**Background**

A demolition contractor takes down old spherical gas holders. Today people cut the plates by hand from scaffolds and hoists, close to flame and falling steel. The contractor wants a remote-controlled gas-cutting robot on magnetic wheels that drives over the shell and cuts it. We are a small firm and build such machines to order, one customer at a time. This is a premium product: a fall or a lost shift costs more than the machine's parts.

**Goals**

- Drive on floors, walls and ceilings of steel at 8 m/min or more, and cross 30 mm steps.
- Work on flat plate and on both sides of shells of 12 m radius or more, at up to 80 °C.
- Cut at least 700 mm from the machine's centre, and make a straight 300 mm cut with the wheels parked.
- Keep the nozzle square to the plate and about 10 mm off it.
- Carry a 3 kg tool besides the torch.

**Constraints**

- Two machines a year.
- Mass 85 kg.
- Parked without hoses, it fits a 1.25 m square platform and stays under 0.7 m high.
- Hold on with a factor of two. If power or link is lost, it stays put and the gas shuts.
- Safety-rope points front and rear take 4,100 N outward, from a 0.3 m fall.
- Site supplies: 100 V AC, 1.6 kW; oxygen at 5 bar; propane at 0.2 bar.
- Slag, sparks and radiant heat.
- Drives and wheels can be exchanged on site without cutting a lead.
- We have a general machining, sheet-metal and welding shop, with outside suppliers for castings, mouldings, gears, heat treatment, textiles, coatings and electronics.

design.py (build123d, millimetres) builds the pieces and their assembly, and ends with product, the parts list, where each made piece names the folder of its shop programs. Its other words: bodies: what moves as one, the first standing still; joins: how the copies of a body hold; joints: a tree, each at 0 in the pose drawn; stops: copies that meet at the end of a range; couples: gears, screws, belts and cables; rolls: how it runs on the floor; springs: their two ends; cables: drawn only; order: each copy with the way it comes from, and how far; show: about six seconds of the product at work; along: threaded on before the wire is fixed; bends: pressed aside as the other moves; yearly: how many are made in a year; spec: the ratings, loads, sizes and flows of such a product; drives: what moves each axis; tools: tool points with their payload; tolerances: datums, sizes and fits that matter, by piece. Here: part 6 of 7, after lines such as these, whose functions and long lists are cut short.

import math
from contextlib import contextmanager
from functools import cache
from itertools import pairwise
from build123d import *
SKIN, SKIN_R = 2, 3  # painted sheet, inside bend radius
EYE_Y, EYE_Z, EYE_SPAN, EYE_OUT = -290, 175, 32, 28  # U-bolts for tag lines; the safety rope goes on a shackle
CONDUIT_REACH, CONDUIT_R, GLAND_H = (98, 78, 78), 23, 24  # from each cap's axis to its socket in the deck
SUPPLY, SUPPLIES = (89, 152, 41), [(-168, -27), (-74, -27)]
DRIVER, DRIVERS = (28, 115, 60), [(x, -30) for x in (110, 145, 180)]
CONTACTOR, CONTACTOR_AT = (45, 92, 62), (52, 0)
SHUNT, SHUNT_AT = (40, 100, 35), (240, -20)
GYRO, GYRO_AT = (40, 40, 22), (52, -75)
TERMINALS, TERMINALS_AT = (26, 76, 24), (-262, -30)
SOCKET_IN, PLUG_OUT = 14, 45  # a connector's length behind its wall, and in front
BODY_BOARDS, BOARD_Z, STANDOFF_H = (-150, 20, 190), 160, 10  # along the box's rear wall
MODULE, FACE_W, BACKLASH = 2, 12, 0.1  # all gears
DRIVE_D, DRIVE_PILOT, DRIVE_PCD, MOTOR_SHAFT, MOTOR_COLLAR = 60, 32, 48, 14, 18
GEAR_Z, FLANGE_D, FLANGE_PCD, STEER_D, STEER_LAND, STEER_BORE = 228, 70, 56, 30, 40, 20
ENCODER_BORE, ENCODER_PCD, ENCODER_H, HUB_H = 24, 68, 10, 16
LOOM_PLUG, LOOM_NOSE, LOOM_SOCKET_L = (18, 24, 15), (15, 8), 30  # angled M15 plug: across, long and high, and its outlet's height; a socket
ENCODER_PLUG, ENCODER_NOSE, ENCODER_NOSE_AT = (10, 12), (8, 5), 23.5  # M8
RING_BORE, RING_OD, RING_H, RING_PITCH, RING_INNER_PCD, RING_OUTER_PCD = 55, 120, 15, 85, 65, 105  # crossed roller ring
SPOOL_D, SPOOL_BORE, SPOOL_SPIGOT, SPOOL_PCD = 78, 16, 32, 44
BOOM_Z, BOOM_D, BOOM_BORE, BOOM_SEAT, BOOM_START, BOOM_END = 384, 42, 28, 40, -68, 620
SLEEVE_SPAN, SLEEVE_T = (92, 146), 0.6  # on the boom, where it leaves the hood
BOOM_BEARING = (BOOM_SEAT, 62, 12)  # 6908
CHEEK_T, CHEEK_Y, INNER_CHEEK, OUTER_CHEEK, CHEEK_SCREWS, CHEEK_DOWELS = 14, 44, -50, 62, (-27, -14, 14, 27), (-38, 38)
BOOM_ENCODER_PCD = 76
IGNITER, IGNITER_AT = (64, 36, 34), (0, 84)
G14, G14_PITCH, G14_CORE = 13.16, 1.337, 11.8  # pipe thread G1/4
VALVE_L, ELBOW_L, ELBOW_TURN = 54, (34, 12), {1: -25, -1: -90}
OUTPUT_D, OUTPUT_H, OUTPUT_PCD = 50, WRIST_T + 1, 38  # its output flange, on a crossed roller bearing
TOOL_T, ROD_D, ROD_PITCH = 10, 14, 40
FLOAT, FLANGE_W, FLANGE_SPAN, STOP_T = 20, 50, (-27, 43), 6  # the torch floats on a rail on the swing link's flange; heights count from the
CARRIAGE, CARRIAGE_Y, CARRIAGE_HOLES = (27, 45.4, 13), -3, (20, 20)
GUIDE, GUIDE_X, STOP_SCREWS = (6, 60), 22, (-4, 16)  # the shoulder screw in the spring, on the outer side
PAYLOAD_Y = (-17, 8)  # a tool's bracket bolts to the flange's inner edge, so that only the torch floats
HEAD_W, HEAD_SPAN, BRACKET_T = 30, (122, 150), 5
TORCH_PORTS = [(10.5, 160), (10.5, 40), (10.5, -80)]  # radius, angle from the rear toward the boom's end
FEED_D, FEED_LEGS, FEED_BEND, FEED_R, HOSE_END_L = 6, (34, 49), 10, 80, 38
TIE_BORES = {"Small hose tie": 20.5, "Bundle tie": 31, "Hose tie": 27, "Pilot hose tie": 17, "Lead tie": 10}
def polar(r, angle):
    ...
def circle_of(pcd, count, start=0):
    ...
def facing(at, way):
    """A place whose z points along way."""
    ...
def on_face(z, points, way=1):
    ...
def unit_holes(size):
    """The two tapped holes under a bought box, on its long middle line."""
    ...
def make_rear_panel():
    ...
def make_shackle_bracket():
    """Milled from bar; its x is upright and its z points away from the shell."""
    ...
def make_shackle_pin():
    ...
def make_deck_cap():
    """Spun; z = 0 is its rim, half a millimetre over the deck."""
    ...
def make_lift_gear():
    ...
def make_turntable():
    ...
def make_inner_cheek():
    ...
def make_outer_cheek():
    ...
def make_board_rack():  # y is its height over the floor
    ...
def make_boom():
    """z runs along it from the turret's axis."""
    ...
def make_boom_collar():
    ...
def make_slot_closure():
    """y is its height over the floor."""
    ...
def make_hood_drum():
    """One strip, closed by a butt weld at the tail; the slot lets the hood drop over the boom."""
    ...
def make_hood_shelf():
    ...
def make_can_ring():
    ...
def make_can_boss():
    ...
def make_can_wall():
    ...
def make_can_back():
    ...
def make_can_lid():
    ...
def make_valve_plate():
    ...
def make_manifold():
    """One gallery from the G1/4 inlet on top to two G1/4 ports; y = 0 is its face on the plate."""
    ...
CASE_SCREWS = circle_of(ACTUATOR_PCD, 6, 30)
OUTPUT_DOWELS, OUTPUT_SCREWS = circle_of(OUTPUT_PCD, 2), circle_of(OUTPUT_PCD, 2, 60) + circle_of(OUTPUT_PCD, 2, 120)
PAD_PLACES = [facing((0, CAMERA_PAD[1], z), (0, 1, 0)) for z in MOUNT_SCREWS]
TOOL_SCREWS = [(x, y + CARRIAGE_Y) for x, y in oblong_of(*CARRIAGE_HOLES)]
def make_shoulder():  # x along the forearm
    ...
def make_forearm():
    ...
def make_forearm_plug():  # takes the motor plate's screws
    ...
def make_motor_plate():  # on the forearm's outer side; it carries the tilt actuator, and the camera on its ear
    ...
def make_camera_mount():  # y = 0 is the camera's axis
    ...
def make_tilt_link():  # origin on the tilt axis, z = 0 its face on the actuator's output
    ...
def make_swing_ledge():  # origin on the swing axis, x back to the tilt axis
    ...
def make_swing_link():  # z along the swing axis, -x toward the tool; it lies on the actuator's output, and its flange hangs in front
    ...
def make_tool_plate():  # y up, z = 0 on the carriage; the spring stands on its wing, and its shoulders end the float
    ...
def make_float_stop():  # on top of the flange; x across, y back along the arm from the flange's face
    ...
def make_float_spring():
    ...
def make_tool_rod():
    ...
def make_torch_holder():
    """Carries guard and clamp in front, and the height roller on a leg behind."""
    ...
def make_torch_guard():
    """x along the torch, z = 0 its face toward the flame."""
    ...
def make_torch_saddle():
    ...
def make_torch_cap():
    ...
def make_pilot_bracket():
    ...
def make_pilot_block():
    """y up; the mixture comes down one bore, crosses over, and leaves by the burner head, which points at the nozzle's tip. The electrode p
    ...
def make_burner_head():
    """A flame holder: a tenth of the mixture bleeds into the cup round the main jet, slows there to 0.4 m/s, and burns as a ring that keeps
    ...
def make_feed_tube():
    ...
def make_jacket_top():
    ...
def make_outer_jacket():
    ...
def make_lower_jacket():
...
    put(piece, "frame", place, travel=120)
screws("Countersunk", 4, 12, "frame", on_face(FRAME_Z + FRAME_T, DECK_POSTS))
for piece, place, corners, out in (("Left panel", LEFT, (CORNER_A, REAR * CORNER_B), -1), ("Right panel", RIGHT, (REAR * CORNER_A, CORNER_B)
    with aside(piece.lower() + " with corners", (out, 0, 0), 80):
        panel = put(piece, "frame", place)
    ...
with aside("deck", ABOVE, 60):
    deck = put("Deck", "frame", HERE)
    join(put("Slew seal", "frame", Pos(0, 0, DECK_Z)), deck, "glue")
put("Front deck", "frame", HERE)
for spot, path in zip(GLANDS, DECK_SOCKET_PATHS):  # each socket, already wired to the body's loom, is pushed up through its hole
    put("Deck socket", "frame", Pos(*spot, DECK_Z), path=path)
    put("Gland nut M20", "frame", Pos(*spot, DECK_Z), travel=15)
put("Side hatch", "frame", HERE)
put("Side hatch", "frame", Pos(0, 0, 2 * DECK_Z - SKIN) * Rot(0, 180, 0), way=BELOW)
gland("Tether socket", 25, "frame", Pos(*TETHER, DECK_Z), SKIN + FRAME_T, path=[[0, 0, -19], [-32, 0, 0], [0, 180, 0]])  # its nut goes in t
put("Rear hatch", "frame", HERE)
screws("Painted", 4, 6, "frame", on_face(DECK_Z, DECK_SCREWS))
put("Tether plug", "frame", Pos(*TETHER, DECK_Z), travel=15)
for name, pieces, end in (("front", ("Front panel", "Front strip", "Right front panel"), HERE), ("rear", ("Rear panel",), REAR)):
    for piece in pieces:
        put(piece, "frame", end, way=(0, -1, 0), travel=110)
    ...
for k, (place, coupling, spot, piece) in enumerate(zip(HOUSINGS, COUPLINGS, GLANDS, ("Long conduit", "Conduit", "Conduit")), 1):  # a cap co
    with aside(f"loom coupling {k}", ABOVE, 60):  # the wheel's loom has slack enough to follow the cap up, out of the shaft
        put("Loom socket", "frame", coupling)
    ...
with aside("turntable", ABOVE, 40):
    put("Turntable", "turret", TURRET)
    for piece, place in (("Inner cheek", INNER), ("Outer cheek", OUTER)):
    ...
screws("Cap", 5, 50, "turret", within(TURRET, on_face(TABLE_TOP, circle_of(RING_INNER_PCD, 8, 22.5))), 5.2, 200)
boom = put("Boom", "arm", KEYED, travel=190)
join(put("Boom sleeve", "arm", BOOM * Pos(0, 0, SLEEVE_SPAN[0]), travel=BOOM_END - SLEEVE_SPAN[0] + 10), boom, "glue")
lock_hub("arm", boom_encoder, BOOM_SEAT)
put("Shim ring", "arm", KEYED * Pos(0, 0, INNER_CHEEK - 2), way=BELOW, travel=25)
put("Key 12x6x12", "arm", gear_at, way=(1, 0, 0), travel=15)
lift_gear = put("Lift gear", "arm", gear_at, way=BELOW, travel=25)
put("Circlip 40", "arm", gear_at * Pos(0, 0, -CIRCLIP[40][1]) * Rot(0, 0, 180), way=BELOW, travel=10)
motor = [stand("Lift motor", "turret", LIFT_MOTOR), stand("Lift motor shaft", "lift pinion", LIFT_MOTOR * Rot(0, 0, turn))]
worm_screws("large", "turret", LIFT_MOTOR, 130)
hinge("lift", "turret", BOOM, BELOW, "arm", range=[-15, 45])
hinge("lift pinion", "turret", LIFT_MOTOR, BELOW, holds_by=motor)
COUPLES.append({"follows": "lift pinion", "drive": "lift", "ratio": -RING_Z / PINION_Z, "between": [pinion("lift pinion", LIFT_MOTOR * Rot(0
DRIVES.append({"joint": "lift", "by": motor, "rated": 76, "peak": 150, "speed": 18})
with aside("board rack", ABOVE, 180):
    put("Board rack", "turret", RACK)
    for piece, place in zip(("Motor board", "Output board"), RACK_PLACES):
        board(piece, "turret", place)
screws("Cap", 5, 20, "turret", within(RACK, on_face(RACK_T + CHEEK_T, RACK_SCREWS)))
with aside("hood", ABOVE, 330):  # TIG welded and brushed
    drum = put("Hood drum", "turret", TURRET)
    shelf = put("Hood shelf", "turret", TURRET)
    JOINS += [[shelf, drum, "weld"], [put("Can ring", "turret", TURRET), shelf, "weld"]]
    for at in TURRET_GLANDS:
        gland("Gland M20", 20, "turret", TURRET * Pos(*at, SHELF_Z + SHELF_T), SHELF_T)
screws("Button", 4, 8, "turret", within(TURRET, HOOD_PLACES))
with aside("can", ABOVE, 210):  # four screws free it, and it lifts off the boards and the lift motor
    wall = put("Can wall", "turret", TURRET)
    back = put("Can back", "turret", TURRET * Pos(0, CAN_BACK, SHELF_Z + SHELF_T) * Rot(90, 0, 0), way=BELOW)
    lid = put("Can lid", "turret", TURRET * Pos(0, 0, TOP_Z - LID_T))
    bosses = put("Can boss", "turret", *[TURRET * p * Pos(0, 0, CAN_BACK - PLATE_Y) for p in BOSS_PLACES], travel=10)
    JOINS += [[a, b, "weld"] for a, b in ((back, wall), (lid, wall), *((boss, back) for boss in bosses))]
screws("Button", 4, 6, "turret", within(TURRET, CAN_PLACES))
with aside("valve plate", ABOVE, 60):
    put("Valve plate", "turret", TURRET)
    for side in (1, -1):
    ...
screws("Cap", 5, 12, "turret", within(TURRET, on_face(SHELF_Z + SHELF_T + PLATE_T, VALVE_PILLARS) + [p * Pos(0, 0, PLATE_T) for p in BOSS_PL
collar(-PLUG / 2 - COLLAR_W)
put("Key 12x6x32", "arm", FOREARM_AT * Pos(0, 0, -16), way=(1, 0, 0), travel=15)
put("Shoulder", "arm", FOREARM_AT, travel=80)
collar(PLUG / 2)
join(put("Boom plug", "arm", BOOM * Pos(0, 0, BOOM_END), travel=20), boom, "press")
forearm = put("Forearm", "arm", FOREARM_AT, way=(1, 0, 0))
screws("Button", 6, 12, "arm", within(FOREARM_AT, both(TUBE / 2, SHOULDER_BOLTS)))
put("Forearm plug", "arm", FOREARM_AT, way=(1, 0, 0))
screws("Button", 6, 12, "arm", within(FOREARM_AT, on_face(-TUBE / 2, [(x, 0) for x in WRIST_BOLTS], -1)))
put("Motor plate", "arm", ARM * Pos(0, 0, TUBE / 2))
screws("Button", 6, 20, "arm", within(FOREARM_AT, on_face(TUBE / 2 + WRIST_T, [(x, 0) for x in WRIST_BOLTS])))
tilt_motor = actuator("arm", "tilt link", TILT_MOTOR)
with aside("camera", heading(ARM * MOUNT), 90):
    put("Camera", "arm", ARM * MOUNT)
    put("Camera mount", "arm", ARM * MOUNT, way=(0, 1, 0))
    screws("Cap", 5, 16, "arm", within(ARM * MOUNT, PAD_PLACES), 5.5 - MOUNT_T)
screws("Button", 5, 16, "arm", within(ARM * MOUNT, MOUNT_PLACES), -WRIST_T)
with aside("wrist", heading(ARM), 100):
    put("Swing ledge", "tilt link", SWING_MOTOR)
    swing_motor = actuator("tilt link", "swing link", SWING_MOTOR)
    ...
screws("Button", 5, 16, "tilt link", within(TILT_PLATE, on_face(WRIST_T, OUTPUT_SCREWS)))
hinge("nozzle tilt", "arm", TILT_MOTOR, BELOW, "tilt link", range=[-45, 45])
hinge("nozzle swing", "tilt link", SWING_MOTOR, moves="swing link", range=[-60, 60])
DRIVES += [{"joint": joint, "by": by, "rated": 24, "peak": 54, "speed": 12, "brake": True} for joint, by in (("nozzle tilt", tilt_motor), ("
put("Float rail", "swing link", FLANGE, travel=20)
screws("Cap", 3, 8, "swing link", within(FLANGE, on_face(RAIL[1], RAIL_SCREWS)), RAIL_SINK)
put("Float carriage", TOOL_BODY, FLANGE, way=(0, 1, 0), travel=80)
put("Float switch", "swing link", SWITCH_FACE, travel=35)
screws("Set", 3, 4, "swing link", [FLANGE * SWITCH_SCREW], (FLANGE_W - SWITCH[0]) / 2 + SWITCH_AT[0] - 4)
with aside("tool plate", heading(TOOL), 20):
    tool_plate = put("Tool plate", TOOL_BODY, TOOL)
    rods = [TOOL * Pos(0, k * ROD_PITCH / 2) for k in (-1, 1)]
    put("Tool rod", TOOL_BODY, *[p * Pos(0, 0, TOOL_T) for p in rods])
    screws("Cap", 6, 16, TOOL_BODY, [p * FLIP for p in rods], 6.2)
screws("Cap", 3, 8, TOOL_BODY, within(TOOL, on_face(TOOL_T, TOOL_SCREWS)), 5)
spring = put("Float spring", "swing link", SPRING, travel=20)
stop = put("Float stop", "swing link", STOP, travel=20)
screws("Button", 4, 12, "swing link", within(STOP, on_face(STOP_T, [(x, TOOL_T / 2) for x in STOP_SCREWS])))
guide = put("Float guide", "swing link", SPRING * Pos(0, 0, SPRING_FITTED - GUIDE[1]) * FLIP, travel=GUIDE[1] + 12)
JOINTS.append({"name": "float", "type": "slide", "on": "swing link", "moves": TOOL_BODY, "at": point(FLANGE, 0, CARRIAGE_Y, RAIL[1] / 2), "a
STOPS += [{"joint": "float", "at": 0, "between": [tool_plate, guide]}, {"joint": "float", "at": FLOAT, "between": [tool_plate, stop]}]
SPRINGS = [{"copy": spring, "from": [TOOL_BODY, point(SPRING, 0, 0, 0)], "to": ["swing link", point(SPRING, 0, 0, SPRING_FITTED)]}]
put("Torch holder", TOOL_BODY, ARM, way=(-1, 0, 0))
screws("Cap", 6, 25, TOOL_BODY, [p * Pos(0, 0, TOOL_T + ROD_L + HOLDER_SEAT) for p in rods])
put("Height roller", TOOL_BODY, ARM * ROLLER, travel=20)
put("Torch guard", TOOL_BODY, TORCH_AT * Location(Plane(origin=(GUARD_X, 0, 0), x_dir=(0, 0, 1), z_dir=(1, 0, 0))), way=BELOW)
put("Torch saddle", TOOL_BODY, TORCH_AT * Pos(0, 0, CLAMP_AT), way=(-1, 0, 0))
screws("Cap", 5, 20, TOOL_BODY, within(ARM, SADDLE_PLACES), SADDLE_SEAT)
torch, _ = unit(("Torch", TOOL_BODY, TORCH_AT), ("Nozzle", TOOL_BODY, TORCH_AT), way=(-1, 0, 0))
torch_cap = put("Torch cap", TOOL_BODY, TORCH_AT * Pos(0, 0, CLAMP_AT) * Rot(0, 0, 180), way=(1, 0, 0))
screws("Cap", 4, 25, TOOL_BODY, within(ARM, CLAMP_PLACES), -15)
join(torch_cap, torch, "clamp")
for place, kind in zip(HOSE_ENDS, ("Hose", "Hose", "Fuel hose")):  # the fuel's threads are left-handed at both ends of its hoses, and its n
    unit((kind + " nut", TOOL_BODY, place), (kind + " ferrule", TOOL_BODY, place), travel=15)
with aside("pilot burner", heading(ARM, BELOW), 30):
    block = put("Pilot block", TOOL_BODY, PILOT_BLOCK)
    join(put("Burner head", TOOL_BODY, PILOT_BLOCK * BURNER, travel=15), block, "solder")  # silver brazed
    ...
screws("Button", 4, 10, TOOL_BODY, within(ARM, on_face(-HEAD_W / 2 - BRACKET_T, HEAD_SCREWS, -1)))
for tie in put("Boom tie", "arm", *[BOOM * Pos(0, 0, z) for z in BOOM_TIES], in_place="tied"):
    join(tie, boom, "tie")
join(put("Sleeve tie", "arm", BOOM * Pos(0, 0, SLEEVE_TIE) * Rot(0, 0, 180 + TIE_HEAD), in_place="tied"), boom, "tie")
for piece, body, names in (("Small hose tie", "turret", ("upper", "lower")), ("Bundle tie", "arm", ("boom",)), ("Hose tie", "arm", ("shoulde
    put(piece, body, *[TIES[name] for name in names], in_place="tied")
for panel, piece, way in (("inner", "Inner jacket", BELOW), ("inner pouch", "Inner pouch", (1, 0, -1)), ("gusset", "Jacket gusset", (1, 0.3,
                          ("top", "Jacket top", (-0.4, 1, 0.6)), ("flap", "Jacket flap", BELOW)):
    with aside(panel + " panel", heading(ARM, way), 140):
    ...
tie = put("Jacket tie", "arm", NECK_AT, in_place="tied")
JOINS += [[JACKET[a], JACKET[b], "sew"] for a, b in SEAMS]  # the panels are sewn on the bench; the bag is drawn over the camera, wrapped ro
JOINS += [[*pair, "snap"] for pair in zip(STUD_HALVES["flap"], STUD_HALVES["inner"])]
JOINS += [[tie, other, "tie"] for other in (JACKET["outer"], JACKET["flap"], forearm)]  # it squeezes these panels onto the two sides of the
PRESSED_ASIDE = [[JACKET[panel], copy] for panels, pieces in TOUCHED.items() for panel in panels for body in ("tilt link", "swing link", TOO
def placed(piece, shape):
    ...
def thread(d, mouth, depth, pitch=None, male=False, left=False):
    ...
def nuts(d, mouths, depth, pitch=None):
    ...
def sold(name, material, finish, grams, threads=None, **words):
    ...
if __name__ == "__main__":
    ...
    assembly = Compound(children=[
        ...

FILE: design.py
        *placed("Shackle bracket", make_shackle_bracket()),  # Shackle bracket
        *placed("Shackle", make_shackle()),  # Shackle
        *placed("Shackle pin", make_shackle_pin()),  # Shackle pin
        *placed("Circlip 10", make_circlip(10)),  # Circlip 10
        *placed("Rear panel", make_rear_panel()),  # Rear panel
        *placed("Deck cap", make_deck_cap()),  # Deck cap
        *placed("Long conduit", make_conduit(CONDUIT_REACH[0])),  # Long conduit
        *placed("Conduit", make_conduit(CONDUIT_REACH[1])),  # Conduit
        *placed("Turntable", make_turntable()),  # Turntable
        *placed("Inner cheek", make_inner_cheek()),  # Inner cheek
        *placed("Bearing 6908 outer ring", make_outer_ring(*BOOM_BEARING)),  # Bearing 6908 outer ring
        *placed("Bearing 6908 inner ring", make_inner_ring(*BOOM_BEARING)),  # Bearing 6908 inner ring
        *placed("Outer cheek", make_outer_cheek()),  # Outer cheek
        *placed("Boom encoder case", make_encoder_case(BOOM_SEAT, BOOM_ENCODER_PCD)),  # Boom encoder case
        *placed("Boom encoder hub", make_encoder_hub(BOOM_SEAT)),  # Boom encoder hub
        *placed("Igniter", make_box(IGNITER, 4)),  # Igniter
        *placed("Cap screw M4x12", make_cap_screw(4, 12)),  # Cap screw M4x12
        *placed("Slot closure", make_slot_closure()),  # Slot closure
        *placed("Black screw M4x10", make_button_screw(4, 10)),  # Black screw M4x10
        *placed("Cap screw M5x50", make_cap_screw(5, 50)),  # Cap screw M5x50
        *placed("Boom", make_boom()),  # Boom
        *placed("Boom sleeve", make_sleeve(BOOM_D + 0.04, BOOM_D + 2 * SLEEVE_T, SLEEVE_SPAN[1] - SLEEVE_SPAN[0])),  # Boom sleeve
        *placed("Shim ring", make_sleeve(BOOM_SEAT + 0.1, 50, 2)),  # Shim ring
        *placed("Key 12x6x12", make_key(40, FACE_W, False)),  # Key 12x6x12
        *placed("Lift gear", make_lift_gear()),  # Lift gear
        *placed("Circlip 40", make_circlip(40)),  # Circlip 40
        *placed("Lift motor", make_worm_case("large")),  # Lift motor
        *placed("Lift motor shaft", make_keyed_output(CHEEK_T + 2)),  # Lift motor shaft
        *placed("Cap screw M6x45", make_cap_screw(6, 45)),  # Cap screw M6x45
        *placed("Board rack", make_board_rack()),  # Board rack
        *placed("Hood drum", make_hood_drum()),  # Hood drum
        *placed("Hood shelf", make_hood_shelf()),  # Hood shelf
        *placed("Can ring", make_can_ring()),  # Can ring
        *placed("Gland M20", make_gland(20, 24, GLAND_H, 12)),  # Gland M20
        *placed("Gland nut M20", make_nut(20, 24, 3)),  # Gland nut M20
        *placed("Can wall", make_can_wall()),  # Can wall
        *placed("Can back", make_can_back()),  # Can back
        *placed("Can lid", make_can_lid()),  # Can lid
        *placed("Can boss", make_can_boss()),  # Can boss
        *placed("Button screw M4x6", make_button_screw(4, 6)),  # Button screw M4x6
        *placed("Valve plate", make_valve_plate()),  # Valve plate
        *placed("Manifold", make_manifold()),  # Manifold
        *placed("Fuel inlet", make_gas_fitting(14, 19, 14, True)),  # Fuel inlet
        *placed("Solenoid valve", make_solenoid_valve()),  # Solenoid valve
        *placed("Valve coil", make_valve_coil()),  # Valve coil
        *placed("Valve yoke", make_valve_yoke()),  # Valve yoke
        *placed("Long elbow", make_elbow(ELBOW_L[0])),  # Long elbow
        *placed("Elbow", make_elbow(ELBOW_L[1])),  # Elbow
        *placed("Oxygen inlet", make_gas_fitting(14, 19, 14)),  # Oxygen inlet
        *placed("Flashback arrester", make_gas_fitting(22, 17, 10)),  # Flashback arrester
        *placed("Fuel arrester", make_gas_fitting(22, 17, 10, True)),  # Fuel arrester
        *placed("Cap screw M5x10", make_cap_screw(5, 10)),  # Cap screw M5x10
        *placed("Boom collar", make_boom_collar()),  # Boom collar
        *placed("Set screw M6x6", make_set_screw(6, 6)),  # Set screw M6x6
        *placed("Key 12x6x32", make_key(40, 32, True)),  # Key 12x6x32
        *placed("Shoulder", make_shoulder()),  # Shoulder
        *placed("Boom plug", make_tube_plug()),  # Boom plug
        *placed("Forearm", make_forearm()),  # Forearm
        *placed("Button screw M6x12", make_button_screw(6, 12)),  # Button screw M6x12
        *placed("Forearm plug", make_forearm_plug()),  # Forearm plug
        *placed("Motor plate", make_motor_plate()),  # Motor plate
        *placed("Camera mount", make_camera_mount()),  # Camera mount
        *placed("Camera", make_camera()),  # Camera
        *placed("Cap screw M4x16", make_cap_screw(4, 16)),  # Cap screw M4x16
        *placed("Tilt link", make_tilt_link()),  # Tilt link
        *placed("Swing link", make_swing_link()),  # Swing link
        *placed("Wrist actuator", make_actuator_case()),  # Wrist actuator
        *placed("Wrist actuator output", make_actuator_output()),  # Wrist actuator output
        *placed("Swing ledge", make_swing_ledge()),  # Swing ledge
        *placed("Button screw M6x20", make_button_screw(6, 20)),  # Button screw M6x20
        *placed("Button screw M5x16", make_button_screw(5, 16)),  # Button screw M5x16
        *placed("Float rail", make_rail()),  # Float rail
        *placed("Cap screw M3x8", make_cap_screw(3, 8)),  # Cap screw M3x8
        *placed("Float carriage", make_carriage()),  # Float carriage
        *placed("Float switch", make_switch()),  # Float switch
        *placed("Float spring", make_float_spring()),  # Float spring
        *placed("Float stop", make_float_stop()),  # Float stop
        *placed("Button screw M4x12", make_button_screw(4, 12)),  # Button screw M4x12
        *placed("Float guide", make_shoulder_screw()),  # Float guide
        *placed("Dowel 5x12", make_dowel(5, 12)),  # Dowel 5x12
        *placed("Round locating pin", make_round_pin()),  # Round locating pin
        *placed("Diamond locating pin", make_diamond_pin()),  # Diamond locating pin
        *placed("Tool plate", make_tool_plate()),  # Tool plate
        *placed("Tool rod", make_tool_rod()),  # Tool rod
        *placed("Cap screw M6x16", make_cap_screw(6, 16)),  # Cap screw M6x16
        *placed("Torch holder", make_torch_holder()),  # Torch holder
        *placed("Height roller", make_height_roller()),  # Height roller
        *placed("Torch guard", make_torch_guard()),  # Torch guard
        *placed("Torch saddle", make_torch_saddle()),  # Torch saddle
        *placed("Torch", make_torch()),  # Torch
        *placed("Nozzle", make_nozzle()),  # Nozzle
        *placed("Torch cap", make_torch_cap()),  # Torch cap
        *placed("Hose nut", make_hose_nut(12)),  # Hose nut
        *placed("Hose ferrule", make_ferrule()),  # Hose ferrule
        *placed("Fuel hose nut", make_hose_nut(12, True)),  # Fuel hose nut
        *placed("Fuel hose ferrule", make_ferrule()),  # Fuel hose ferrule
        *placed("Pilot block", make_pilot_block()),  # Pilot block
        *placed("Burner head", make_burner_head()),  # Burner head
        *placed("Pilot mixer", make_pilot_mixer()),  # Pilot mixer
        *placed("Feed tube", make_feed_tube()),  # Feed tube
        *placed("Pilot union", make_hose_nut(FEED_D)),  # Pilot union
        *placed("Pilot ferrule", make_ferrule()),  # Pilot ferrule
        *placed("Electrode", make_electrode()),  # Electrode
        *placed("Electrode boot", make_electrode_boot()),  # Electrode boot
        *placed("Black cap screw M3x8", make_cap_screw(3, 8)),  # Black cap screw M3x8
        *placed("Set screw M6x5", make_set_screw(6, 5)),  # Set screw M6x5
        *placed("Pilot bracket", make_pilot_bracket()),  # Pilot bracket
        *placed("Button screw M4x10", make_button_screw(4, 10)),  # Button screw M4x10
        *placed("Boom tie", make_boom_tie()),  # Boom tie
        *placed("Sleeve tie", make_tie(BOOM_D)),  # Sleeve tie
        *placed("Small hose tie", make_tie(TIE_BORES["Small hose tie"])),  # Small hose tie
        *placed("Bundle tie", make_tie(TIE_BORES["Bundle tie"], 55)),  # Bundle tie
        *placed("Hose tie", make_tie(TIE_BORES["Hose tie"])),  # Hose tie
        *placed("Pilot hose tie", make_tie(TIE_BORES["Pilot hose tie"])),  # Pilot hose tie
        *placed("Lead tie", make_tie(TIE_BORES["Lead tie"])),  # Lead tie
        *placed("Inner jacket", make_inner_jacket()),  # Inner jacket
        *placed("Outer jacket", make_outer_jacket()),  # Outer jacket
        *placed("Jacket flap", make_jacket_flap()),  # Jacket flap
        *placed("Jacket top", make_jacket_top()),  # Jacket top
        *placed("Lower jacket", make_lower_jacket()),  # Lower jacket
        *placed("Jacket gusset", make_jacket_gusset()),  # Jacket gusset
        *placed("Outer pouch", make_outer_pouch()),  # Outer pouch
        *placed("Inner pouch", make_inner_pouch()),  # Inner pouch
        *placed("Stud cap", make_stud_cap()),  # Stud cap
        *placed("Stud socket", make_stud_socket()),  # Stud socket
        *placed("Stud post", make_stud_post()),  # Stud post
        *placed("Jacket tie", make_jacket_tie()),  # Jacket tie
    ])

product = {
    "name": "Magnetic-wheel gas-cutting robot",
    "yearly": 2,
    "pieces": {
        "Chassis": {"folder": "chassis", "material": "aluminium 6061-T6", "finish": "aluminium"},
        "Steering housing": {"folder": "steering_housing", "material": "aluminium 6061-T6", "finish": "anodised aluminium"},
        "Taper bearing cup": sold("taper roller bearing 32006, 30 x 55 x 17", "bearing steel 100Cr6", "ground steel", 56),
        "Taper bearing cone": sold("taper roller bearing 32006, 30 x 55 x 17", "bearing steel 100Cr6", "ground steel", 114),
        "Steering seal": sold("rotary shaft seal 40 x 55 x 7, type A, nbr", "rubber", "black rubber", 18),
        "Cap screw M5x20": {"bought": "ISO4762 M5x20", "finish": "stainless steel"},
        "Slew ring outer": sold("bolted crossed roller bearing 55 x 120 x 15, static 29.5 kN", "bearing steel", "ground steel", 631),
        "Slew ring inner": sold("bolted crossed roller bearing 55 x 120 x 15, static 29.5 kN", "bearing steel", "ground steel", 369, nuts(5, on_face(RING_H, circle_of(RING_INNER_PCD, 8)), RING_H)),
        "Anchor": {"folder": "anchor", "material": "aluminium 6061-T6", "finish": "anodised aluminium"},
        "Cap screw M8x20": {"bought": "ISO4762 M8x20", "finish": "stainless steel"},
        "Post": {"folder": "post", "material": "aluminium 6061-T6", "finish": "aluminium"},
        "Countersunk screw M5x20": {"bought": "ISO10642 M5x20", "finish": "stainless steel"},
        "Spool": {"folder": "spool", "material": "aluminium 6061-T6", "finish": "anodised aluminium"},
        "Dowel 6x28": {"bought": "ISO2338 6x28"},
        "Slew encoder case": sold("hollow-shaft absolute encoder 17 bit, bore 78, with set-screw hub", "aluminium", "black paint", 95),
        "Slew encoder hub": sold("hollow-shaft absolute encoder 17 bit, bore 78, with set-screw hub", "aluminium", "aluminium", 55, nuts(3, hub_screw(SPOOL_D), 4)),
        "Slew gear": {"folder": "slew_gear", "material": "alloy steel 42CrMo4", "finish": "blackened steel"},
        "Cap screw M5x25": {"bought": "ISO4762 M5x25", "finish": "stainless steel"},
        "Steering motor": sold("worm gear motor 24 V 60 W, 3.2 A, 240 to 1, 12.5 rpm, 19 N m, self-locking at 42 % efficiency, with encoder", "aluminium", "dark grey paint", 1000),
        "Steering motor shaft": sold("worm gear motor 24 V 60 W, 3.2 A, 240 to 1, 12.5 rpm, 19 N m, self-locking at 42 % efficiency, with encoder", "steel", "bright steel", 70),
        "Cap screw M5x35": {"bought": "ISO4762 M5x35", "finish": "stainless steel"},
        "Pinion": {"folder": "pinion", "material": "alloy steel 42CrMo4", "finish": "blackened steel"},
        "Circlip 14": sold("shaft circlip DIN 471 14 x 1, groove 13.4 x 1.1", "spring steel", "blackened spring steel", 0.65, flexible=True),
        "Crown": {"folder": "crown", "material": "aluminium 6061-T6", "finish": "anodised aluminium"},
        "Dowel 5x30": {"bought": "ISO2338 5x30"},
        "Steering shaft": {"folder": "steering_shaft", "material": "alloy steel 42CrMo4", "finish": "blackened steel"},
        "Steering gear": {"folder": "steering_gear", "material": "alloy steel 42CrMo4", "finish": "blackened steel"},
        "Cap screw M6x25": {"bought": "ISO4762 M6x25", "finish": "stainless steel"},
        "Scraper": {"folder": "scraper", "material": "brass C260", "finish": "brass"},
        "Button screw M4x8": {"bought": "ISO7380 M4x8", "finish": "stainless steel"},
        "Dowel 5x20": {"bought": "ISO2338 5x20"},
        "Axle": {"folder": "axle", "material": "aluminium 7075-T6", "finish": "anodised aluminium"},
        "Stop pin": {"bought": "ISO2338 8x30", "finish": "stainless steel"},
        "Stop bumper": sold("screw-on rubber bumper 16 x 14 on a steel sleeve, for M5", "rubber", "black rubber", 5),
        "Middle pole": {"folder": "middle_pole", "material": "mild steel S235", "finish": "nickel"},
        "Magnet": sold("neodymium segment magnet N52SH, R92.7 x R38 x 80 deg x 34, magnetised across, nickel plated", "neodymium", "nickel", 1255),
        "Outer pole": {"folder": "outer_pole", "material": "mild steel S235", "finish": "nickel"},
        "Bearing 6805 outer ring": {"bought": "BEARING 6805"},
        "Bearing 6805 inner ring": {"bought": "BEARING 6805"},
        "Cap screw M6x120": {"bought": "ISO4762 M6x120", "finish": "stainless steel"},
        "Lock nut M6": {"bought": "ISO7040 M6", "finish": "stainless steel"},
        "Axle spacer": {"folder": "axle_spacer", "material": "stainless steel 304", "finish": "stainless steel"},
        "Drum": {"folder": "drum", "material": "aluminium 7075-T6", "finish": "anodised aluminium"},
        "Tread": {"folder": "tread", "material": "rubber NBR", "finish": "#a8744c rubber"},
        "Wheel side": {"folder": "wheel_side", "material": "aluminium 6061-T6", "finish": "anodised aluminium"},
        "Bearing 6905 outer ring": sold("sealed ball bearing 6905-2RS, 25 x 42 x 9", "bearing steel 100Cr6", "ground steel", 22),
        "Bearing 6905 inner ring": sold("sealed ball bearing 6905-2RS, 25 x 42 x 9", "bearing steel 100Cr6", "ground steel", 20),
        "Drive stub": {"folder": "drive_stub", "material": "stainless steel 304", "finish": "stainless steel"},
        "Countersunk screw M5x16": {"bought": "ISO10642 M5x16", "finish": "stainless steel"},
        "Countersunk screw M3x10": {"bought": "ISO10642 M3x10", "finish": "stainless steel"},
        "Drive leg": {"folder": "drive_leg", "material": "aluminium 6061-T6", "finish": "anodised aluminium"},
        "Bearing 6005 outer ring": {"bought": "BEARING 6005"},
        "Bearing 6005 inner ring": {"bought": "BEARING 6005"},
        "Idler pin": {"folder": "idler_pin", "material": "alloy steel 42CrMo4", "finish": "blackened steel"},
        "Cap screw M6x20": {"bought": "ISO4762 M6x20", "finish": "stainless steel"},
        "Idle leg": {"folder": "idle_leg", "material": "aluminium 6061-T6", "finish": "anodised aluminium"},
        "Circlip 25": sold("shaft circlip DIN 471 25 x 1.2, groove 23.9 x 1.3", "spring steel", "blackened spring steel", 1.8, flexible=True),
        "Key 8x7x12": sold("square-ended parallel key DIN6885 B 8 x 7 x 12", "steel C45", "bright steel", 5),
        "Wheel gear": {"folder": "wheel_gear", "material": "alloy steel 42CrMo4", "finish": "blackened steel"},
        "Drive gearhead": sold("brushless gear motor 24 V 200 W, planetary 58 to 1, 52 rpm, 24 N m, with spring brake and encoder", "steel", "bright steel", 950, nuts(5, on_face(0, circle_of(DRIVE_PCD, 4, 45), -1), 10)),
        "Drive motor": sold("brushless gear motor 24 V 200 W, planetary 58 to 1, 52 rpm, 24 N m, with spring brake and encoder", "steel", "black paint", 480),
        "Drive brake": sold("brushless gear motor 24 V 200 W, planetary 58 to 1, 52 rpm, 24 N m, with spring brake and encoder", "steel", "zinc", 200),
        "Drive encoder": sold("brushless gear motor 24 V 200 W, planetary 58 to 1, 52 rpm, 24 N m, with spring brake and encoder", "steel", "black plastic", 40, [thread(LOOM_NOSE[0], Pos(0, 0, DRIVE_STACK[-1] + LOOM_NOSE[1]), LOOM_NOSE[1], 1, True)]),
        "Drive shaft": sold("brushless gear motor 24 V 200 W, planetary 58 to 1, 52 rpm, 24 N m, with spring brake and encoder", "steel", "bright steel", 80),
        "Loom plug": sold("keyed angled cable plug IP67, M15, 3 poles 20 A and 9 for signals", "pa6", "black plastic", 18, nuts(LOOM_NOSE[0], [Pos(0, 0, LOOM_NOSE[1])], LOOM_NOSE[1] - 0.5, 1)),
        "Loom socket": sold("keyed cable socket IP67, M15, 3 poles 20 A and 9 for signals", "pa6", "black plastic", 16, [thread(LOOM_NOSE[0], Pos(0, 0, LOOM_NOSE[1]), LOOM_NOSE[1], 1, True)]),
        "Encoder plug": sold("keyed cable plug IP67, M8, 4 poles", "pa6", "black plastic", 3, nuts(ENCODER_NOSE[0], [Pos(0, 0, ENCODER_NOSE[1] + 0.5)], ENCODER_NOSE[1] + 0.5, 1)),
        "Cap screw M5x16": {"bought": "ISO4762 M5x16", "finish": "stainless steel"},
        "Idler": {"folder": "idler", "material": "alloy steel 42CrMo4", "finish": "blackened steel"},
        "Idler bush": sold("sintered bronze bush 14 x 20 x 14", "sintered bronze", "bronze", 15),
        "Gear cover": {"folder": "gear_cover", "material": "aluminium 6061-T6", "finish": "anodised aluminium"},
        "Cap screw M4x25": {"bought": "ISO4762 M4x25", "finish": "stainless steel"},
        "Bearing nut": sold("self-locking bearing nut KM6, M30 x 1.5", "steel", "blackened steel", 43, nuts(STEER_D, [Pos(0, 0, 7)], 7, 1.5)),
        "Encoder case": sold("hollow-shaft absolute encoder 17 bit, bore 24, with set-screw hub", "aluminium", "black paint", 70, [thread(ENCODER_NOSE[0], Pos(ENCODER_NOSE_AT, 0, ENCODER_H + ENCODER_NOSE[1]), ENCODER_NOSE[1], 1, True)]),
        "Encoder hub": sold("hollow-shaft absolute encoder 17 bit, bore 24, with set-screw hub", "stainless steel", "stainless steel", 35, nuts(3, hub_screw(ENCODER_BORE), 4)),
        "Cap screw M3x10": {"bought": "ISO4762 M3x10", "finish": "stainless steel"},
        "Set screw M3x4": {"bought": "ISO4026 M3x4", "finish": "stainless steel"},
        "Tray": {"folder": "tray", "material": "aluminium 5052-H32", "finish": "aluminium"},
        "Tray end": {"folder": "tray_end", "material": "aluminium 5052-H32", "finish": "aluminium"},
        "Tray flange": {"folder": "tray_flange", "material": "aluminium 5052-H32", "finish": "aluminium"},
        "Tray cover": {"folder": "tray_cover", "material": "aluminium 5052-H32", "finish": "aluminium"},
        "Tray gasket": {"folder": "tray_gasket", "material": "foam", "finish": "black foam"},
        "Socket": sold("keyed round panel socket IP67, M20 x 1.5, 12 poles, 20 A", "pa6", "black plastic", 18, [thread(20, HERE, SOCKET_IN, 1.5, True), thread(18, Pos(0, 0, 12), 9, 1, True)]),
        "Plug": sold("keyed round cable plug IP67, 12 poles, 20 A, with multi-hole gland", "pa6", "black plastic", 32, nuts(18, [Pos(0, 0, 12)], 8.5, 1)),
        "Board standoff": sold("hexagon standoff M3 x 10, threaded through", "brass", "nickel", 1.7, nuts(3, [Pos(0, 0, STANDOFF_H)], STANDOFF_H)),
        "Power supply": sold("conduction-cooled power supply 100 V AC to 24 V 600 W, 25 A, 40 A peak, fused", "aluminium", "aluminium", 840, nuts(4, on_face(0, unit_holes(SUPPLY), -1), 8)),
        "Wheel driver": sold("brushless servo driver 24 V, 10 A, 30 A peak, RS-485", "pa6", "dark grey plastic", 260, nuts(4, on_face(0, unit_holes(DRIVER), -1), 8)),
        "Shunt regulator": sold("shunt regulator 27 V 150 W with its braking resistor", "aluminium", "aluminium", 220, nuts(4, on_face(0, unit_holes(SHUNT), -1), 8)),
        "Contactor": sold("DC contactor module, two poles 32 A, coil 24 V 3 W, with seven blade-fused outputs", "pa6", "light grey plastic", 320, nuts(4, on_face(0, unit_holes(CONTACTOR), -1), 8)),
        "Gyro": sold("gyro and tilt sensor, 24 V, RS-485", "pa6", "orange paint", 60, nuts(4, on_face(0, unit_holes(GYRO), -1), 8)),
        "Terminal block": sold("finger-safe multi-level terminal block, 9 ways, 30 A, with earth terminals", "pa6", "light grey plastic", 80, nuts(4, on_face(0, unit_holes(TERMINALS), -1), 8)),
        "Encoder bridge": {"folder": "encoder_bridge", "material": "aluminium 6061-T6", "finish": "anodised aluminium"},
        "Cable clip": sold("rubber-lined P-clip 12 for M4, stainless", "stainless steel", "stainless steel", 5),
        "Earth stud": {"bought": "ISO7380 M4x12", "finish": "stainless steel"},
        "Frame earth stud": {"bought": "ISO10642 M4x16", "finish": "stainless steel"},
        "Nut M4": {"bought": "ISO4032 M4", "finish": "stainless steel"},
        "Earth lug": sold("crimp ring terminal M4, blue, 1.5-2.5 mm2", "copper, tinned", "tin", 0.74),
        "Earth lug sleeve": sold("crimp ring terminal M4, blue, 1.5-2.5 mm2", "pvc", "blue plastic", 0.09),
        "Lock washer": sold("spring lock washer M4, DIN 127 B, 4.1 x 7.6 x 0.9", "spring steel", "zinc", 0.2),
        "Cap screw M3x6": {"bought": "ISO4762 M3x6", "finish": "stainless steel"},

        "Pillar": {"folder": "pillar", "material": "aluminium 6061-T6", "finish": "anodised aluminium"},
        "Cap screw M5x12": {"bought": "ISO4762 M5x12", "finish": "stainless steel"},
        "Board spacer": sold("spacer sleeve 3.2 x 6 x 8, nylon", "pa6", "white plastic", 0.2),
        "Motor board": {"folder": "motor_board", "material": "FR4", "finish": "green"},
        "Cap screw M3x14": {"bought": "ISO4762 M3x14", "finish": "stainless steel"},
        "Output board": {"folder": "output_board", "material": "FR4", "finish": "green"},
        "Front frame": {"folder": "front_frame", "material": "aluminium 5052-H32", "finish": "aluminium"},
        "Rear frame": {"folder": "rear_frame", "material": "aluminium 5052-H32", "finish": "aluminium"},
        "Middle frame": {"folder": "middle_frame", "material": "aluminium 5052-H32", "finish": "aluminium"},
        "Left frame": {"folder": "left_frame", "material": "aluminium 5052-H32", "finish": "aluminium"},
        "Right frame": {"folder": "right_frame", "material": "aluminium 5052-H32", "finish": "aluminium"},
        "Countersunk screw M4x12": {"bought": "ISO10642 M4x12", "finish": "stainless steel"},
        "Left panel": {"folder": "left_panel", "material": "aluminium 5052-H32", "finish": "#c4202e paint"},
        "Corner A": {"folder": "corner_a", "material": "aluminium 5052-H32", "finish": "#c4202e paint"},
        "Corner B": {"folder": "corner_b", "material": "aluminium 5052-H32", "finish": "#c4202e paint"},
        "Painted screw M4x6": {"bought": "ISO7380 M4x6", "finish": "#a81a26 paint"},
        "U-bolt": sold("collared lashing U-bolt M8, 32 between legs, stainless", "stainless steel 316", "polished stainless steel", 42, [thread(8, Pos(0, k * EYE_SPAN / 2), 16, male=True) for k in (-1, 1)]),
        "Lock nut M8": {"bought": "ISO7040 M8", "finish": "stainless steel"},
        "Right panel": {"folder": "right_panel", "material": "aluminium 5052-H32", "finish": "#c4202e paint"},
        "Deck": {"folder": "deck", "material": "aluminium 5052-H32", "finish": "#c4202e paint"},
        "Front deck": {"folder": "front_deck", "material": "aluminium 5052-H32", "finish": "#c4202e paint"},
        "Side hatch": {"folder": "side_hatch", "material": "aluminium 5052-H32", "finish": "#c4202e paint"},
        "Rear hatch": {"folder": "rear_hatch", "material": "aluminium 5052-H32", "finish": "#c4202e paint"},
        "Deck socket": sold("keyed rear-mounted panel socket IP67, M20 x 1.5, 3 poles 20 A and 13 for signals", "pa6", "black plastic", 16, [thread(20, Pos(0, 0, 3.5), 3.5 + SKIN, 1.5, True), thread(18, Pos(0, 0, 12), 8.5, 1, True)]),
        "Conduit plug": sold("keyed plug IP67 for 13 mm conduit, 3 poles 20 A and 13 for signals", "pa6", "black plastic", 12, nuts(18, [Pos(0, 0, 12)], 8, 1)),
        "Slew seal": {"folder": "slew_seal", "material": "felt", "finish": "grey felt"},
        "Tether socket": sold("keyed round panel socket IP67, M25 x 1.5, 250 V 20 A with leading earth, bus pair and coaxial contact", "brass", "nickel", 55, [thread(25, HERE, SOCKET_IN, 1.5, True), thread(23, Pos(0, 0, 12), 9, 1, True)]),
        "Tether plug": sold("keyed round cable plug IP67, 250 V 20 A, with gland and saddle clamp for a 15 mm cord", "brass", "nickel", 120, nuts(23, [Pos(0, 0, 12)], 8.5, 1)),
        "Gland nut M25": sold("hex lock nut M25x1.5", "brass", "nickel", 7, nuts(25, [FLIP], 3.5, 1.5)),
        "Front panel": {"folder": "front_panel", "material": "aluminium 5052-H32", "finish": "#c4202e paint"},
        "Front strip": {"folder": "front_strip", "material": "aluminium 5052-H32", "finish": "#c4202e paint"},
        "Right front panel": {"folder": "right_front_panel", "material": "aluminium 5052-H32", "finish": "#c4202e paint"},
        "Painted screw M4x10": {"bought": "ISO7380 M4x10", "finish": "#a81a26 paint"},
        "Shackle bracket": {"folder": "shackle_bracket", "material": "stainless steel 304", "finish": "stainless steel"},
        "Shackle": sold("long D shackle 9 mm with screw pin, stainless", "stainless steel 316", "polished stainless steel", 115),
        "Shackle pin": {"folder": "shackle_pin", "material": "stainless steel 420", "finish": "stainless steel"},
        "Circlip 10": sold("shaft circlip DIN 471 10 x 1, groove 9.6 x 1.1", "spring steel", "stainless steel", 0.35, flexible=True),
        "Rear panel": {"folder": "rear_panel", "material": "aluminium 5052-H32", "finish": "#c4202e paint"},
        "Deck cap": {"folder": "deck_cap", "material": "stainless steel 304", "finish": "stainless steel"},
        "Long conduit": sold("long swept corrugated conduit bend 13 mm with snap-in boot for a 16 mm hole", "rubber", "black rubber", 8),
        "Conduit": sold("swept corrugated conduit bend 13 mm with snap-in boot for a 16 mm hole", "rubber", "black rubber", 6),
        "Turntable": {"folder": "turntable", "material": "aluminium 6061-T6", "finish": "anodised aluminium"},
        "Inner cheek": {"folder": "inner_cheek", "material": "aluminium 6061-T6", "finish": "anodised aluminium"},
        "Bearing 6908 outer ring": sold("sealed ball bearing 6908-2RS, 40 x 62 x 12", "bearing steel 100Cr6", "ground steel", 55),
        "Bearing 6908 inner ring": sold("sealed ball bearing 6908-2RS, 40 x 62 x 12", "bearing steel 100Cr6", "ground steel", 55),
        "Outer cheek": {"folder": "outer_cheek", "material": "aluminium 6061-T6", "finish": "anodised aluminium"},
        "Boom encoder case": sold("hollow-shaft absolute encoder 17 bit, bore 40, with set-screw hub", "aluminium", "black paint", 70),
        "Boom encoder hub": sold("hollow-shaft absolute encoder 17 bit, bore 40, with set-screw hub", "stainless steel", "stainless steel", 35, nuts(3, hub_screw(BOOM_SEAT), 4)),
        "Igniter": sold("spark igniter 24 V to 15 kV 5 W, with flame sensing", "pa6", "black plastic", 140, nuts(4, on_face(0, unit_holes(IGNITER), -1), 8)),
        "Cap screw M4x12": {"bought": "ISO4762 M4x12", "finish": "stainless steel"},
        "Slot closure": {"folder": "slot_closure", "material": "rubber CR", "finish": "black rubber"},
        "Black screw M4x10": {"bought": "ISO7380 M4x10", "finish": "blackened steel"},
        "Cap screw M5x50": {"bought": "ISO4762 M5x50", "finish": "stainless steel"},
        "Boom": {"folder": "boom", "material": "aluminium 7075-T6", "finish": "anodised aluminium"},
        "Boom sleeve": sold("adhesive-lined heat-shrink sleeve, shrunk on 42", "pvc", "dark grey plastic", 5),
        "Shim ring": sold("support ring DIN 988 40 x 50 x 2", "spring steel", "bright steel", 11),
        "Key 12x6x12": sold("square-ended thin parallel key DIN6885-3 B 12 x 6 x 12", "steel C45", "bright steel", 7),
        "Lift gear": {"folder": "lift_gear", "material": "alloy steel 42CrMo4", "finish": "blackened steel"},
        "Circlip 40": sold("shaft circlip DIN 471 40 x 1.75, groove 37.5 x 1.85", "spring steel", "blackened spring steel", 6, flexible=True),
        "Lift motor": sold("worm gear motor 24 V 60 W, 3.2 A, 250 to 1, 12 rpm, 20 N m, self-locking at 42 % efficiency, with encoder", "aluminium", "dark grey paint", 1500),
        "Lift motor shaft": sold("worm gear motor 24 V 60 W, 3.2 A, 250 to 1, 12 rpm, 20 N m, self-locking at 42 % efficiency, with encoder", "steel", "bright steel", 70),
        "Cap screw M6x45": {"bought": "ISO4762 M6x45", "finish": "stainless steel"},
        "Board rack": {"folder": "board_rack", "material": "aluminium 5052-H32", "finish": "aluminium"},
        "Hood drum": {"folder": "hood_drum", "material": "stainless steel 304", "finish": "stainless steel"},
        "Hood shelf": {"folder": "hood_shelf", "material": "stainless steel 304", "finish": "stainless steel"},
        "Can ring": {"folder": "can_ring", "material": "stainless steel 304", "finish": "stainless steel"},
        "Gland M20": sold("cable gland M20 x 1.5 with multi-hole insert, nylon", "pa6", "black plastic", 14, [thread(20, HERE, 9, 1.5, True)]),
        "Gland nut M20": sold("hex lock nut M20x1.5", "brass", "nickel", 4, nuts(20, [FLIP], 3, 1.5)),
        "Can wall": {"folder": "can_wall", "material": "stainless steel 304", "finish": "stainless steel"},
        "Can back": {"folder": "can_back", "material": "stainless steel 304", "finish": "stainless steel"},
        "Can lid": {"folder": "can_lid", "material": "stainless steel 304", "finish": "stainless steel"},
        "Can boss": {"folder": "can_boss", "material": "stainless steel 304", "finish": "stainless steel"},
        "Button screw M4x6": {"bought": "ISO7380 M4x6", "finish": "stainless steel"},
        "Valve plate": {"folder": "valve_plate", "material": "stainless steel 304", "finish": "stainless steel"},
        "Manifold": {"folder": "manifold", "material": "brass C360", "finish": "brass"},
        "Fuel inlet": sold("fuel hose union G1/4 to M16 x 1.5 left hand, with nut and ferrule", "brass", "nickel", 70, [thread(G14, HERE, 8, G14_PITCH, True)]),
        "Solenoid valve": sold("gas solenoid valve 2/2, normally closed, G1/4, 24 V 6 W, with needle valve, cleaned for oxygen", "brass", "brass", 170, [thread(G14, HERE, 8, G14_PITCH, True), thread(G14, Pos(0, 0, VALVE_L), 10, G14_PITCH)]),
        "Valve coil": sold("gas solenoid valve 2/2, normally closed, G1/4, 24 V 6 W, with needle valve, cleaned for oxygen", "copper", "#b02830 plastic", 60),
        "Valve yoke": sold("gas solenoid valve 2/2, normally closed, G1/4, 24 V 6 W, with needle valve, cleaned for oxygen", "steel", "zinc", 30),
        "Long elbow": sold("long street elbow G1/4, brass", "brass", "brass", 80, [thread(G14, HERE, 8, G14_PITCH, True), thread(G14, facing((0, 13, ELBOW_L[0]), (0, 1, 0)), 9, G14_PITCH)]),
        "Elbow": sold("street elbow G1/4, brass", "brass", "brass", 45, [thread(G14, HERE, 8, G14_PITCH, True), thread(G14, facing((0, 13, ELBOW_L[1]), (0, 1, 0)), 9, G14_PITCH)]),
        "Oxygen inlet": sold("oxygen hose union G1/4 to M16 x 1.5 right hand, with nut and ferrule", "brass", "nickel", 70, [thread(G14, HERE, 8, G14_PITCH, True)]),
        "Flashback arrester": sold("oxygen flashback arrester G1/4 to M12 x 1 right hand, with hose nut and ferrule", "brass", "brass", 65, [thread(G14, HERE, 8, G14_PITCH, True)]),
        "Fuel arrester": sold("fuel flashback arrester G1/4 to M12 x 1 left hand, with notched hose nut and ferrule", "brass", "brass", 65, [thread(G14, HERE, 8, G14_PITCH, True)]),
        "Cap screw M5x10": {"bought": "ISO4762 M5x10", "finish": "stainless steel"},
        "Boom collar": {"folder": "boom_collar", "material": "stainless steel 304", "finish": "stainless steel"},
        "Set screw M6x6": {"bought": "ISO4026 M6x6", "finish": "stainless steel"},
        "Key 12x6x32": sold("thin parallel key DIN6885-3 A 12 x 6 x 32", "steel C45", "bright steel", 17),
        "Shoulder": {"folder": "shoulder", "material": "aluminium 6061-T6", "finish": "anodised aluminium"},
        "Boom plug": sold("ribbed tube plug 40 / 28", "pa6", "black plastic", 8),
        "Forearm": {"folder": "forearm", "material": "aluminium 6061-T6", "finish": "anodised aluminium"},
        "Button screw M6x12": {"bought": "ISO7380 M6x12", "finish": "stainless steel"},
        "Forearm plug": {"folder": "forearm_plug", "material": "aluminium 6061-T6", "finish": "anodised aluminium"},
        "Motor plate": {"folder": "motor_plate", "material": "aluminium 6061-T6", "finish": "anodised aluminium"},
        "Camera mount": {"folder": "camera_mount", "material": "aluminium 6061-T6", "finish": "anodised aluminium"},
        "Camera": sold("CCD camera with 18x zoom in a sealed case with spatter window, 24 V 5 W", "aluminium", "dark grey paint", 620, nuts(5, PAD_PLACES, 11)),
        "Cap screw M4x16": {"bought": "ISO4762 M4x16", "finish": "stainless steel"},
        "Tilt link": {"folder": "tilt_link", "material": "aluminium 6061-T6", "finish": "anodised aluminium"},
        "Swing link": {"folder": "swing_link", "material": "aluminium 6061-T6", "finish": "anodised aluminium"},
        "Wrist actuator": sold("strain wave servo actuator, size 17, 100 to 1, 24 N m, 54 N m peak, 24 V, with crossed roller output bearing, spring brake, absolute output encoder and RS-485 driver", "aluminium", "dark grey paint", 720, nuts(4, on_face(0, CASE_SCREWS), 11)),
        "Wrist actuator output": sold("strain wave servo actuator, size 17, 100 to 1, 24 N m, 54 N m peak, 24 V, with crossed roller output bearing, spring brake, absolute output encoder and RS-485 driver", "steel", "bright steel", 230, nuts(5, on_face(OUTPUT_H, OUTPUT_SCREWS), 10)),
        "Swing ledge": {"folder": "swing_ledge", "material": "aluminium 6061-T6", "finish": "anodised aluminium"},
        "Button screw M6x20": {"bought": "ISO7380 M6x20", "finish": "stainless steel"},
        "Button screw M5x16": {"bought": "ISO7380 M5x16", "finish": "stainless steel"},
        "Float rail": sold("miniature profile rail, size 12, 70 long", "stainless steel 420", "ground steel", 46),
        "Cap screw M3x8": {"bought": "ISO4762 M3x8", "finish": "stainless steel"},
        "Float carriage": sold("long ball carriage with wipers for a miniature profile rail, size 12, 3.72 kN", "stainless steel 420", "ground steel", 54, nuts(3, on_face(CARRIAGE[2], TOOL_SCREWS), 3.5)),
        "Float switch": sold("inductive proximity switch, smooth barrel 6.5 x 30, range 3, 24 V", "stainless steel", "stainless steel", 6),
        "Float spring": {"folder": "float_spring", "material": "spring steel", "finish": "zinc"},
        "Float stop": {"folder": "float_stop", "material": "stainless steel 304", "finish": "stainless steel"},
        "Button screw M4x12": {"bought": "ISO7380 M4x12", "finish": "stainless steel"},
        "Float guide": sold("shoulder screw ISO 7379 6 x 60, M5", "stainless steel", "ground steel", 17, [thread(5, Pos(0, 0, -GUIDE[1]), 8, male=True)]),
        "Dowel 5x12": {"bought": "ISO2338 5x12"},
        "Round locating pin": sold("hardened locating pin, round head 4.98 x 9.5, shank 4 p6 x 7", "steel", "ground steel", 2.1),
        "Diamond locating pin": sold("hardened locating pin, diamond head 4.98 x 9.5, shank 4 p6 x 7", "steel", "ground steel", 1.7),
        "Tool plate": {"folder": "tool_plate", "material": "aluminium 6061-T6", "finish": "anodised aluminium"},
        "Tool rod": {"folder": "tool_rod", "material": "stainless steel 304", "finish": "stainless steel"},
        "Cap screw M6x16": {"bought": "ISO4762 M6x16", "finish": "stainless steel"},
        "Torch holder": {"folder": "torch_holder", "material": "aluminium 6061-T6", "finish": "anodised aluminium"},
        "Height roller": sold("ball transfer unit 12 mm on an M6 stud, stainless, 200 N", "stainless steel", "stainless steel", 22, [thread(6, HERE, 12, male=True)]),
        "Torch guard": {"folder": "torch_guard", "material": "stainless steel 304", "finish": "stainless steel"},
        "Torch saddle": {"folder": "torch_saddle", "material": "brass C360", "finish": "brass"},
        "Torch": sold("three-hose machine cutting torch for LPG and oxygen, barrel 26, left-hand fuel nipple, with non-return valves and nozzle", "brass", "brass", 480, nuts(4, [facing((x, HEAD_W / 2, sum(HEAD_SPAN) / 2), (0, 1, 0)) for x in (-8, 8)], 7) + [thread(12, Pos(*polar(r, -angle), HEAD_SPAN[1] + 24), 10, 1, True, (r, angle) == TORCH_PORTS[2]) for r, angle in TORCH_PORTS]),
        "Nozzle": sold("three-hose machine cutting torch for LPG and oxygen, barrel 26, left-hand fuel nipple, with non-return valves and nozzle", "copper", "copper", 50),
        "Torch cap": {"folder": "torch_cap", "material": "brass C360", "finish": "brass"},
        "Hose nut": sold("oxygen hose nut M12 x 1 right hand with nipple and ferrule", "brass", "brass", 18, nuts(12, [FLIP], 9, 1)),
        "Hose ferrule": sold("oxygen hose nut M12 x 1 right hand with nipple and ferrule", "brass", "nickel", 10),
        "Fuel hose nut": sold("fuel hose nut M12 x 1 left hand, notched, with nipple and ferrule", "brass", "brass", 18, [thread(12, FLIP, 9, 1, left=True)]),
        "Fuel hose ferrule": sold("fuel hose nut M12 x 1 left hand, notched, with nipple and ferrule", "brass", "nickel", 10),
        "Pilot block": {"folder": "pilot_block", "material": "brass C360", "finish": "brass"},
        "Burner head": {"folder": "burner_head", "material": "brass C360", "finish": "brass"},
        "Pilot mixer": sold("pilot burner jet 0.5 and air mixer, M10 x 1, 2 kW, for a flame 170 long", "brass", "brass", 55, [thread(10, HERE, 7, 1, True)]),
        "Feed tube": {"folder": "feed_tube", "material": "brass C260", "finish": "brass"},
        "Pilot union": sold("compression union, tube 6 to hose, with ferrule", "brass", "brass", 22),
        "Pilot ferrule": sold("compression union, tube 6 to hose, with ferrule", "brass", "nickel", 10),
        "Electrode": sold("ceramic spark and flame-sensing electrode 7 mm, with a hooked 2 mm rod of heat-resisting wire", "ceramic", "white", 12),
        "Electrode boot": sold("push-on silicone ignition boot for a 7 mm electrode", "silicone", "#d8dcd8 rubber", 18),
        "Black cap screw M3x8": {"bought": "ISO4762 M3x8", "finish": "blackened steel"},
        "Set screw M6x5": {"bought": "ISO4026 M6x5", "finish": "stainless steel"},
        "Pilot bracket": {"folder": "pilot_bracket", "material": "stainless steel 304", "finish": "stainless steel"},
        "Button screw M4x10": {"bought": "ISO7380 M4x10", "finish": "stainless steel"},
        "Boom tie": sold("heat-stabilised cable tie, closed on 42, 220 N", "pa66", "black plastic", 1.3, flexible=True),
        "Sleeve tie": sold("heat-stabilised cable tie, closed on 42, 180 N", "pa66", "black plastic", 0.9, flexible=True),
        "Small hose tie": sold(f"heat-stabilised cable tie, closed on {TIE_BORES['Small hose tie']}, 180 N", "pa66", "black plastic", 0.5, flexible=True),
        "Bundle tie": sold(f"heat-stabilised cable tie, closed on {TIE_BORES['Bundle tie']}, 180 N", "pa66", "white plastic", 1, flexible=True),
        "Hose tie": sold(f"heat-stabilised cable tie, closed on {TIE_BORES['Hose tie']}, 180 N", "pa66", "black plastic", 0.6, flexible=True),
        "Pilot hose tie": sold(f"heat-stabilised cable tie, closed on {TIE_BORES['Pilot hose tie']}, 180 N", "pa66", "black plastic", 0.4, flexible=True),
        "Lead tie": sold(f"heat-stabilised cable tie, closed on {TIE_BORES['Lead tie']}, 180 N", "pa66", "black plastic", 0.3, flexible=True),
        "Inner jacket": {"folder": "inner_jacket", "material": "fabric", "finish": "#b4bac2 fabric"},
        "Outer jacket": {"folder": "outer_jacket", "material": "fabric", "finish": "#b4bac2 fabric"},
        "Jacket flap": {"folder": "jacket_flap", "material": "fabric", "finish": "#b4bac2 fabric"},
        "Jacket top": {"folder": "jacket_top", "material": "fabric", "finish": "#b4bac2 fabric"},
        "Lower jacket": {"folder": "lower_jacket", "material": "fabric", "finish": "#b4bac2 fabric"},
        "Jacket gusset": {"folder": "jacket_gusset", "material": "fabric", "finish": "#b4bac2 fabric"},
        "Outer pouch": {"folder": "outer_pouch", "material": "fabric", "finish": "#b4bac2 fabric"},
        "Inner pouch": {"folder": "inner_pouch", "material": "fabric", "finish": "#b4bac2 fabric"},
        "Stud cap": sold("press stud cap 11 mm", "brass", "nickel", 0.8),
        "Stud socket": sold("press stud socket 9 mm", "brass", "nickel", 0.5),
        "Stud post": sold("press stud post 8 mm", "brass", "nickel", 0.5),
        "Jacket tie": sold("long cable tie with its tails, 220 N", "pa66", "white plastic", 4, flexible=True),
    },
    "bodies": BODIES,
    "joins": JOINS,
    "tolerances": {"together": [["Spool", "Slew gear"], ["Spool", "Turntable"], ["Wheel side", "Drive stub"], ["Crown", "Drive leg"], ["Crown", "Idle leg"]]},  # bolted up, reamed for their dowels, and marked as a set
    "joints": JOINTS,
    "stops": STOPS,
    "springs": SPRINGS,
    "couples": COUPLES,
    "drives": DRIVES,
    "tools": [{"on": "Swing link-1", "at": point(FLANGE, -FLANGE_W / 2, sum(PAYLOAD_Y) / 2, -TOOL_T / 2), "payload_kg": 3}],
    "rolls": {"along": [0, -1, 0], "wheels": [[f"wheel {k}", tread] for k, tread in enumerate(TREADS, 1)]},  # on a level floor; at work it clings to walls and ceilings too
    "bends": PRESSED_ASIDE,  # the wrist moves inside the cloth and pushes it aside
